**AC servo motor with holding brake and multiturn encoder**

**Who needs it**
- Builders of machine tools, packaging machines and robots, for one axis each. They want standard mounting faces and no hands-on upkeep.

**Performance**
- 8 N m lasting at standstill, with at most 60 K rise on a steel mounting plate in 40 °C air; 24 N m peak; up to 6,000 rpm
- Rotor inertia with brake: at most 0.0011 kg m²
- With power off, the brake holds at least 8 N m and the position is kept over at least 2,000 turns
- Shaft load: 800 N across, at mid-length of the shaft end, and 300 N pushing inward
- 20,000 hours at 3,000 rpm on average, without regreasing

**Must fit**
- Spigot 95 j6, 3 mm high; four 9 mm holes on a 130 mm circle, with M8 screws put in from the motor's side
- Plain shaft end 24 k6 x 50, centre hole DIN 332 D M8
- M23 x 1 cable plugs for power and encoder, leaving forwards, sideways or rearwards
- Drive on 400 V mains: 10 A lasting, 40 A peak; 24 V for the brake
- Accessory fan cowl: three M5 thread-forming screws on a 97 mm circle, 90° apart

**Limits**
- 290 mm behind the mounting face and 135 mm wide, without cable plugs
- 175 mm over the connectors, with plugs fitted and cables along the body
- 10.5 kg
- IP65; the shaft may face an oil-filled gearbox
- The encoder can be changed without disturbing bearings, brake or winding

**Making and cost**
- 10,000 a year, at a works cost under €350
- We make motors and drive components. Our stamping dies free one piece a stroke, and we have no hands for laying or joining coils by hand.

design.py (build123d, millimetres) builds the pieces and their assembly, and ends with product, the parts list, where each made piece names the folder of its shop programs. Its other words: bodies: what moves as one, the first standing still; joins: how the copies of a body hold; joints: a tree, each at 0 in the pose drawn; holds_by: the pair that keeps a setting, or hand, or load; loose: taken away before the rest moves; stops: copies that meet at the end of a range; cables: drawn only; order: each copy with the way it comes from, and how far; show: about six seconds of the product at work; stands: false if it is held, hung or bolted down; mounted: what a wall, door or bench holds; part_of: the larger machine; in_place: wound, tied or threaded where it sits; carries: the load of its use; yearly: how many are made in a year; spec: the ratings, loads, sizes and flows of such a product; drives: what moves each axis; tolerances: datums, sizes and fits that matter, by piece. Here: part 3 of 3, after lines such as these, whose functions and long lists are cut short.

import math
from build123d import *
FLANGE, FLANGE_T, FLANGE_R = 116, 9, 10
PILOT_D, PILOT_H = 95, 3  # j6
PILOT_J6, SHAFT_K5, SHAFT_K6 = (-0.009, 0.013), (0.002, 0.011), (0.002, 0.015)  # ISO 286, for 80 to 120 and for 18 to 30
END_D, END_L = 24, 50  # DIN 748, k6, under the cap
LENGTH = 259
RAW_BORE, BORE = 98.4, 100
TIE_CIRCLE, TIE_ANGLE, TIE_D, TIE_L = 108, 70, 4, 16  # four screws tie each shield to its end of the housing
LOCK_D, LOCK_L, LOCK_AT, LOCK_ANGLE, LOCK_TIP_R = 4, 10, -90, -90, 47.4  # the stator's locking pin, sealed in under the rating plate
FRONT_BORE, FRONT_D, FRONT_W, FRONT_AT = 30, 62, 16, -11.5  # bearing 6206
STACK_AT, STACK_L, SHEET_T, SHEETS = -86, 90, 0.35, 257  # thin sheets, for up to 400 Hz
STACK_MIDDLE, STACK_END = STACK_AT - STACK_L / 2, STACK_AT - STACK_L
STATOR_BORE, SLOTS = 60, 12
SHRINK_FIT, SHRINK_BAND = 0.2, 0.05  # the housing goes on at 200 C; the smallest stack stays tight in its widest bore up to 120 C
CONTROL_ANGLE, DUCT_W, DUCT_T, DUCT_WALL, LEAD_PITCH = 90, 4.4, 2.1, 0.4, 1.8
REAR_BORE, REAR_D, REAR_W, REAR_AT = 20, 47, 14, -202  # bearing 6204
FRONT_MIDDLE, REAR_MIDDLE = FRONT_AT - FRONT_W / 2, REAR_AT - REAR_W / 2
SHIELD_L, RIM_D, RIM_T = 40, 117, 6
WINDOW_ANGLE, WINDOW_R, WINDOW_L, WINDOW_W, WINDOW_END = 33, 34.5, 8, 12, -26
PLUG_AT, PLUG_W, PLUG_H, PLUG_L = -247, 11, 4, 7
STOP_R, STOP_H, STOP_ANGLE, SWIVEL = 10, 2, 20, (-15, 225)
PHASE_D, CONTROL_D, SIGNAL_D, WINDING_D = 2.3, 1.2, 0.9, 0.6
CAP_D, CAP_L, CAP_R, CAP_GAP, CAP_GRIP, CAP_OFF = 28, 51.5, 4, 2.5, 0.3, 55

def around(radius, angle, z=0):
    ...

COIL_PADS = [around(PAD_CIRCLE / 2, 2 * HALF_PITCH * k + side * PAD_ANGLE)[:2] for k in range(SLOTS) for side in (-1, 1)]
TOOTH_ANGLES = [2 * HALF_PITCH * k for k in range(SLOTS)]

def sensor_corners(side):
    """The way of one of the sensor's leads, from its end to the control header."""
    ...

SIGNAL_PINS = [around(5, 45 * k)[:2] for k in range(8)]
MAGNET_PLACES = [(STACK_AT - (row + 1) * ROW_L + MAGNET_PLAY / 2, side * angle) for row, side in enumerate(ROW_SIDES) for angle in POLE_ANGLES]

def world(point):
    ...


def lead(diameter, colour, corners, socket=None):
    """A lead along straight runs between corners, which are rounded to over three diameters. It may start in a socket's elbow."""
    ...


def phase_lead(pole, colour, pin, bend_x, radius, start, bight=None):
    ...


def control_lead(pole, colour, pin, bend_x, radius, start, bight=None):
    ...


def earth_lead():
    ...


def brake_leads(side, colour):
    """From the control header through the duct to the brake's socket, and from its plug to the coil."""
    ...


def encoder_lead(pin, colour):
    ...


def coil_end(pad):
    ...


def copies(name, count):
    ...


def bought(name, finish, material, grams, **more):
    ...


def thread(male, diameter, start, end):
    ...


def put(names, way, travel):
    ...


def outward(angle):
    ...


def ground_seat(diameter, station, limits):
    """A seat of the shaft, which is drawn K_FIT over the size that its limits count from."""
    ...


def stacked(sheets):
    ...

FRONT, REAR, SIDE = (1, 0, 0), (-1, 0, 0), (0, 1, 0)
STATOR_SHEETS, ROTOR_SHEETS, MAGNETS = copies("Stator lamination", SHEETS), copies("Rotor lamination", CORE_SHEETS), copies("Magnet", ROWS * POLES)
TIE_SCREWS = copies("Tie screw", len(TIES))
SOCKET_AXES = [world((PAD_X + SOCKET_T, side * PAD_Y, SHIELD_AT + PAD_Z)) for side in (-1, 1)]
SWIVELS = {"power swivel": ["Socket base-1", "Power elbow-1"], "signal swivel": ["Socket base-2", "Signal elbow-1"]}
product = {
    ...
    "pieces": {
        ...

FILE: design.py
        "Power grommet": bought("slit multi-hole sealing insert for an M25 gland, 4 x 2.3 and 4 x 1.2", "grey rubber", "silicone", 2),
        "Signal grommet": bought("slit multi-hole sealing insert for an M25 gland, 8 x 0.9", "grey rubber", "silicone", 2),
        "Socket O-ring": {"bought": "ORING 22x1.5"},
        "Socket screw": {"bought": "ISO4762 M3x8"},
        "Earth lug": bought("ring lug DIN 46234 4-2.5, tinned copper", "tin", "copper", 1),
        "Earth washer": bought("serrated lock washer DIN 6798 A 4.3", "zinc steel", "spring steel", 0.2),
        "Earth screw": {"bought": "ISO7380 M4x8", "finish": "zinc steel"},
        "Housing O-ring": {"bought": "ORING 97.5x1.5"},
        "Cover O-ring": {"bought": "ORING 68x1.5"},
        "Dowel": {"bought": "ISO2338 3x8"},
        "Locking pin": {"bought": "ISO2338 4x10"},
        # The tie screws are drawn to 3 kN; all screws but the earth's go in with thread locker
        "Tie screw": bought(f"low-head cap screw DIN 7984 M{TIE_D}x{TIE_L}", "blackened steel", "bolt steel 23MnB4", 2.1,
                            threads=[thread(True, TIE_D, (0, 0, 0), (0, 0, -TIE_L))]),
        "Cover screw": {"bought": "ISO7380 M3x10", "finish": "blackened steel"},
    },
    "bodies": {
        "frame": ["Flange shield-1"],
        "rotor": ["Shaft-1", "Hub key-1", "Core key-1", *ROTOR_SHEETS, *MAGNETS, "Rotor band-1", *copies("Balance ring", 2),
                  "Front inner ring-1", "Rear inner ring-1", *copies("Shaft shim", 2), "Shaft circlip-1", "Encoder shaft-1",
                  "Brake hub-1", "Brake spring-1", "Brake armature-1"],  # the armature also closes its gap when the power is off
        "cap": ["Shaft cap-1"],
        "power socket": ["Power elbow-1", "Power insert-1"],
        "signal socket": ["Signal elbow-1", "Signal insert-1"],
    },
    "joints": [
        {"name": "shaft", "type": "hinge", "on": "frame", "moves": "rotor", "at": world((0, 0, 0)), "axis": list(FRONT)},
        {"name": "cap", "type": "slide", "on": "rotor", "moves": "cap", "at": world((0, 0, END_L)), "axis": list(FRONT), "range": [0, CAP_OFF], "loose": True},
        {"name": "power swivel", "type": "hinge", "on": "frame", "moves": "power socket", "at": SOCKET_AXES[0], "axis": [0, 1, 0],
         "range": list(SWIVEL), "holds_by": SWIVELS["power swivel"]},
        {"name": "signal swivel", "type": "hinge", "on": "frame", "moves": "signal socket", "at": SOCKET_AXES[1], "axis": [0, -1, 0],
         "range": list(SWIVEL), "holds_by": SWIVELS["signal swivel"]},
    ],
    "stops": [{"joint": joint, "at": end, "between": pair} for joint, pair in SWIVELS.items() for end in SWIVEL],
    # Rated is the lasting torque at standstill, at 60 K of rise on a steel mounting plate. The iron's loss takes it down to 6 N m at 3,000 rpm and
    # 4 N m at 4,500; 6,000 rpm is for short moves. The drive holds to that curve by the winding's sensor. All coils drive all magnets
    "drives": [{"joint": "shaft", "by": ["Coil-1", "Magnet-1"], "rated": 8, "peak": 24, "speed": 36000, "brake": True}],
    "joins": [
        *stacked(STATOR_SHEETS), *stacked(ROTOR_SHEETS),
        *[[sheet, "Housing-1", "press"] for sheet in STATOR_SHEETS],  # shrunk in
        *[[sheet, "Shaft-1", "press"] for sheet in ROTOR_SHEETS],
        # The potting resin bonds everything that touches in the wound stator
        ["End insulator-1", STATOR_SHEETS[0], "glue"], ["End insulator-2", STATOR_SHEETS[-1], "glue"],
        *[[coil, insulator, "glue"] for coil in copies("Coil", SLOTS) for insulator in copies("End insulator", 2)],
        *[[film, coil, "glue"] for name in ("Slot liner", "Slot wedge") for film, coil in zip(copies(name, SLOTS), copies("Coil", SLOTS))],
        ["Temperature sensor-1", f"Coil-{TOOTH_ANGLES.index(CONTROL_ANGLE) + 1}", "glue"], ["Connection board-1", "End insulator-2", "glue"],
        ["Phase header-1", "Connection board-1", "solder"],
        *[[piece, "Front potting-1", "glue"] for piece in ("Housing-1", "End insulator-1", "Brake socket-1", "Lead duct-1", *copies("Phase separator", SLOTS))],
        *[[piece, "Rear potting-1", "glue"] for piece in ("Housing-1", "End insulator-2", "Connection board-1", "Control header-1", "Lead duct-1")],
        *[[piece, "Rotor band-1", "glue"] for piece in MAGNETS + copies("Balance ring", 2)],  # each magnet is bonded on its row's sheets too
        *[[ring, "Shaft-1", "press"] for ring in ("Balance ring-1", "Balance ring-2", "Brake hub-1", "Front inner ring-1", "Rear inner ring-1")],
        ["Shaft seal-1", "Flange shield-1", "press"], ["Rating plate-1", "Housing-1", "glue"],
        *[[pin, "Housing-1", "press"] for pin in ("Dowel-1", "Dowel-2", "Locking pin-1")],
        # The plugs and the inserts are pushed home, and latch inside their units
        ["Phase plug-1", "Phase header-1", "press"], ["Control plug-1", "Control header-1", "press"],
        ["Encoder plug-1", "Encoder body-1", "press"], ["Power insert-1", "Power elbow-1", "press"], ["Signal insert-1", "Signal elbow-1", "press"],
        ["Power grommet-1", "Rear shield-1", "press"], ["Signal grommet-1", "Rear shield-1", "press"],
    ],
    # Supply, all from the drive in its cabinet, which also holds the stop circuit:
    #   U, V, W   inverter on a link of up to 750 V; 9.5 A, 38 A peak; power socket, 1.5 mm2 leads, phase plug, board, four coils in parallel a phase, in star
    #   earth     power socket, 1.5 mm2 lead, lug and screw of its own on the rear shield
    #   brake     24 V 0.75 A from the drive's brake output; power socket, control plug, two leads in the duct, brake socket; it closes without power
    #   sensor    2 mA from the drive's temperature input; power socket, control plug, two leads in the potting
    #   encoder   7 to 12 V 60 mA from the drive's encoder input; signal socket, eight leads (supply, sine, cosine, RS-485) to a keyed plug
    # The leads of brake and sensor have two layers of insulation, rated 1,000 V. They go round the hub the other way than the phases, and pass the board
    # in resin, 5.5 from its copper
    "cables": [
        phase_lead(2, "red", 2, 37.5, 40, -60, bight=1), phase_lead(1, "blue", 3, 38, 44.5, -55), phase_lead(0, "black", 0, 32.5, 37, -40), earth_lead(),
        control_lead(0, "red", 1, 39, 40.5, 0), control_lead(1, "blue", 2, 43, 37.5, -10, bight=1),
        control_lead(2, "white", 0, 45.5, 33.5, -35), control_lead(3, "yellow", 3, 42.5, 35.5, 40, bight=2),
        *brake_leads(-1, "red"), *brake_leads(1, "blue"), lead(SIGNAL_D, "white", sensor_corners(-1)), lead(SIGNAL_D, "yellow", sensor_corners(1)),
        *[encoder_lead(pin, colour) for pin, colour in zip(SIGNAL_PINS, ("red", "blue", "white", "brown", "pink", "black", "grey", "violet"))],
        *[coil_end(pad) for pad in COIL_PADS],
    ],
    "order": [
        {"group": "stator", "steps": [
            {"put": STATOR_SHEETS[:1]}, *[put(sheet, REAR, 2) for sheet in STATOR_SHEETS[1:]],
            put("End insulator-1", FRONT, 10), put("End insulator-2", REAR, 10), put(copies("Slot liner", SLOTS), REAR, 115),
            {"put": copies("Coil", SLOTS), "in_place": "wound"}, put(copies("Phase separator", SLOTS), REAR, 120), put(copies("Slot wedge", SLOTS), REAR, 115),
            put("Temperature sensor-1", REAR, 15), put("Connection board-1", REAR, 10), put("Phase header-1", REAR, 10),
            put("Lead duct-1", outward(CONTROL_ANGLE), 10)]},
        # The potting's mould is a mandrel in the stator's bore. Once the housing has cooled, the brake's socket is crimped to its leads and goes in on
        # the mandrel, in line with the dowel, while the leads are drawn back through their duct. They are then cut to length for the control header,
        # which the mould's rear lid holds on the board. Each end is cured before the work is moved
        {"group": "housing", "steps": [
            {"put": ["Housing-1"]}, put("Locking pin-1", outward(LOCK_ANGLE), 15), put("@stator", REAR, 150), put("Dowel-1", FRONT, 10), put("Dowel-2", REAR, 10),
            put("Brake socket-1", FRONT, 70), {"put": ["Front potting-1"], "in_place": "poured"},
            put("Control header-1", REAR, 20), {"put": ["Rear potting-1"], "in_place": "poured"}]},
        {"group": "core", "steps": [{"put": ROTOR_SHEETS[:1]}, *[put(sheet, REAR, 2) for sheet in ROTOR_SHEETS[1:]]]},
        # The rotor is balanced on its bearing seats once the brake's hub is on
        {"group": "rotor", "steps": [
            {"put": ["Shaft-1"]}, put("Balance ring-1", REAR, 145), put("Core key-1", SIDE, 15), put("@core", REAR, 135), put("Balance ring-2", REAR, 50),
            *[put(magnet, outward(angle), 10) for magnet, (_, angle) in zip(MAGNETS, MAGNET_PLACES)],
            {"put": ["Rotor band-1"], "in_place": "wound"}, put("Hub key-1", SIDE, 15),
            put(["Brake hub-1", "Brake spring-1", "Brake armature-1"], FRONT, 130), put("Shaft shim-1", FRONT, 80),
            put(["Rear inner ring-1", "Rear outer ring-1"], REAR, 25)]},
        # The sockets go on ready wired and tested; their plugs pass the ways edge on
        {"group": "rear shield", "steps": [
            {"put": ["Rear shield-1"]}, put(["Power grommet-1", "Signal grommet-1"], SIDE, 15), put(copies("Socket O-ring", 2), SIDE, 10),
            put(["Socket base-1", "Power elbow-1"], SIDE, 10), put(["Socket base-2", "Signal elbow-1"], SIDE, 10),
            put(copies("Socket screw", 8), SIDE, 50), put(["Power insert-1", "Signal insert-1"], FRONT, 30),
            put("Earth lug-1", FRONT, 10), put("Earth washer-1", FRONT, 10), put("Earth screw-1", FRONT, 15),
            put("Wave spring-1", FRONT, 25), put("Rear seat O-ring-1", FRONT, 15), put("Housing O-ring-2", FRONT, 10)]},
        {"group": "encoder", "steps": [
            {"put": ["Encoder body-1", "Encoder shaft-1"]}, put("Torque arm-1", FRONT, 30), put(copies("Encoder screw", 2), FRONT, 30)]},
        {"put": ["Flange shield-1"]}, put("Front seat O-ring-1", REAR, 20), put(["Front inner ring-1", "Front outer ring-1"], REAR, 30),
        put("Bore shim-1", REAR, 15), put("Bore circlip-1", REAR, 15),
        put(["Brake inner pole-1", "Brake magnet-1", "Brake outer pole-1", "Brake coil-1", "Brake plug-1"], REAR, 15),
        put(copies("Brake screw", 4), REAR, 40), put("Housing O-ring-1", REAR, 55),
        put("@rotor", REAR, 120), put("Shaft shim-2", FRONT, 65), put("Shaft circlip-1", FRONT, 65), put("Shaft seal-1", FRONT, 65),
        # A joining press holds the rotor between its two centres and slides the housing over it, against the magnets' side pull. Its rear quill passes
        # the shield's tail hole, and stays in until the rear bearing is in its seat
        put("@housing", REAR, 220), put(TIE_SCREWS[4:], FRONT, 25), put(["Phase plug-1", "Control plug-1"], REAR, 15),
        put("@rear shield", REAR, 60), put(TIE_SCREWS[:4], REAR, 25),
        put("@encoder", REAR, 50), put(copies("Arm screw", 2), REAR, 45),
        {"put": ["Encoder plug-1"], "path": [[0, *around(PLUG_L, WINDOW_ANGLE)[:2]], [-15, 0, 0]]},
        put("Cover O-ring-1", REAR, 15), put("Encoder cover-1", REAR, 15), put(copies("Cover screw", 4), REAR, 20),
        put("Rating plate-1", outward(LOCK_ANGLE), 5), put("Shaft cap-1", FRONT, CAP_OFF),
    ],
    "show": [
        {"move": {"cap": CAP_OFF, "power swivel": 180, "signal swivel": 180}, "seconds": 1.2}, {"move": {"shaft": 90}, "seconds": 0.6},
        {"move": {"shaft": 1440}, "seconds": 2, "steady": True}, {"move": {"shaft": 0}, "seconds": 1.2},
        {"move": {"cap": 0, "power swivel": 0, "signal swivel": 0}, "seconds": 1},
    ],

    "tolerances": {
        "Housing": {"features": [{"at": [BORE / 2, 0, STACK_MIDDLE + FLANGE_T], "size": "H7"}]},
        "Stator lamination": {"features": [{"at": [(BORE + SHRINK_FIT) / 2, 0, SHEET_T / 2], "size": [-SHRINK_BAND, SHRINK_BAND]}]},
        "Flange shield": {"features": [{"at": [PILOT_D / 2, 0, PILOT_H / 2], "size": list(PILOT_J6)}]},
        "Shaft": {"features": [ground_seat(END_D, END_L / 2, SHAFT_K6), ground_seat(FRONT_BORE, FRONT_MIDDLE, SHAFT_K5),
                               ground_seat(REAR_BORE, REAR_MIDDLE, SHAFT_K5)]},
    },
    "carries": [{"on": ["Shaft-1"], "newtons": 800}],
    "spec": {
        "grams": 9200, "size": [LENGTH + CAP_L, 156, RIM_D], "volts": 400, "ip": 65,
        "mates": [["Flange shield-1", "PCD 130"], ["Shaft-1", "M8"]],
        "loads": [{"joint": "shaft", "newton_metres": 24}, {"on": "Shaft-1", "newtons": 300, "way": list(REAR), "at": world((0, 0, END_L))}],
    },
}
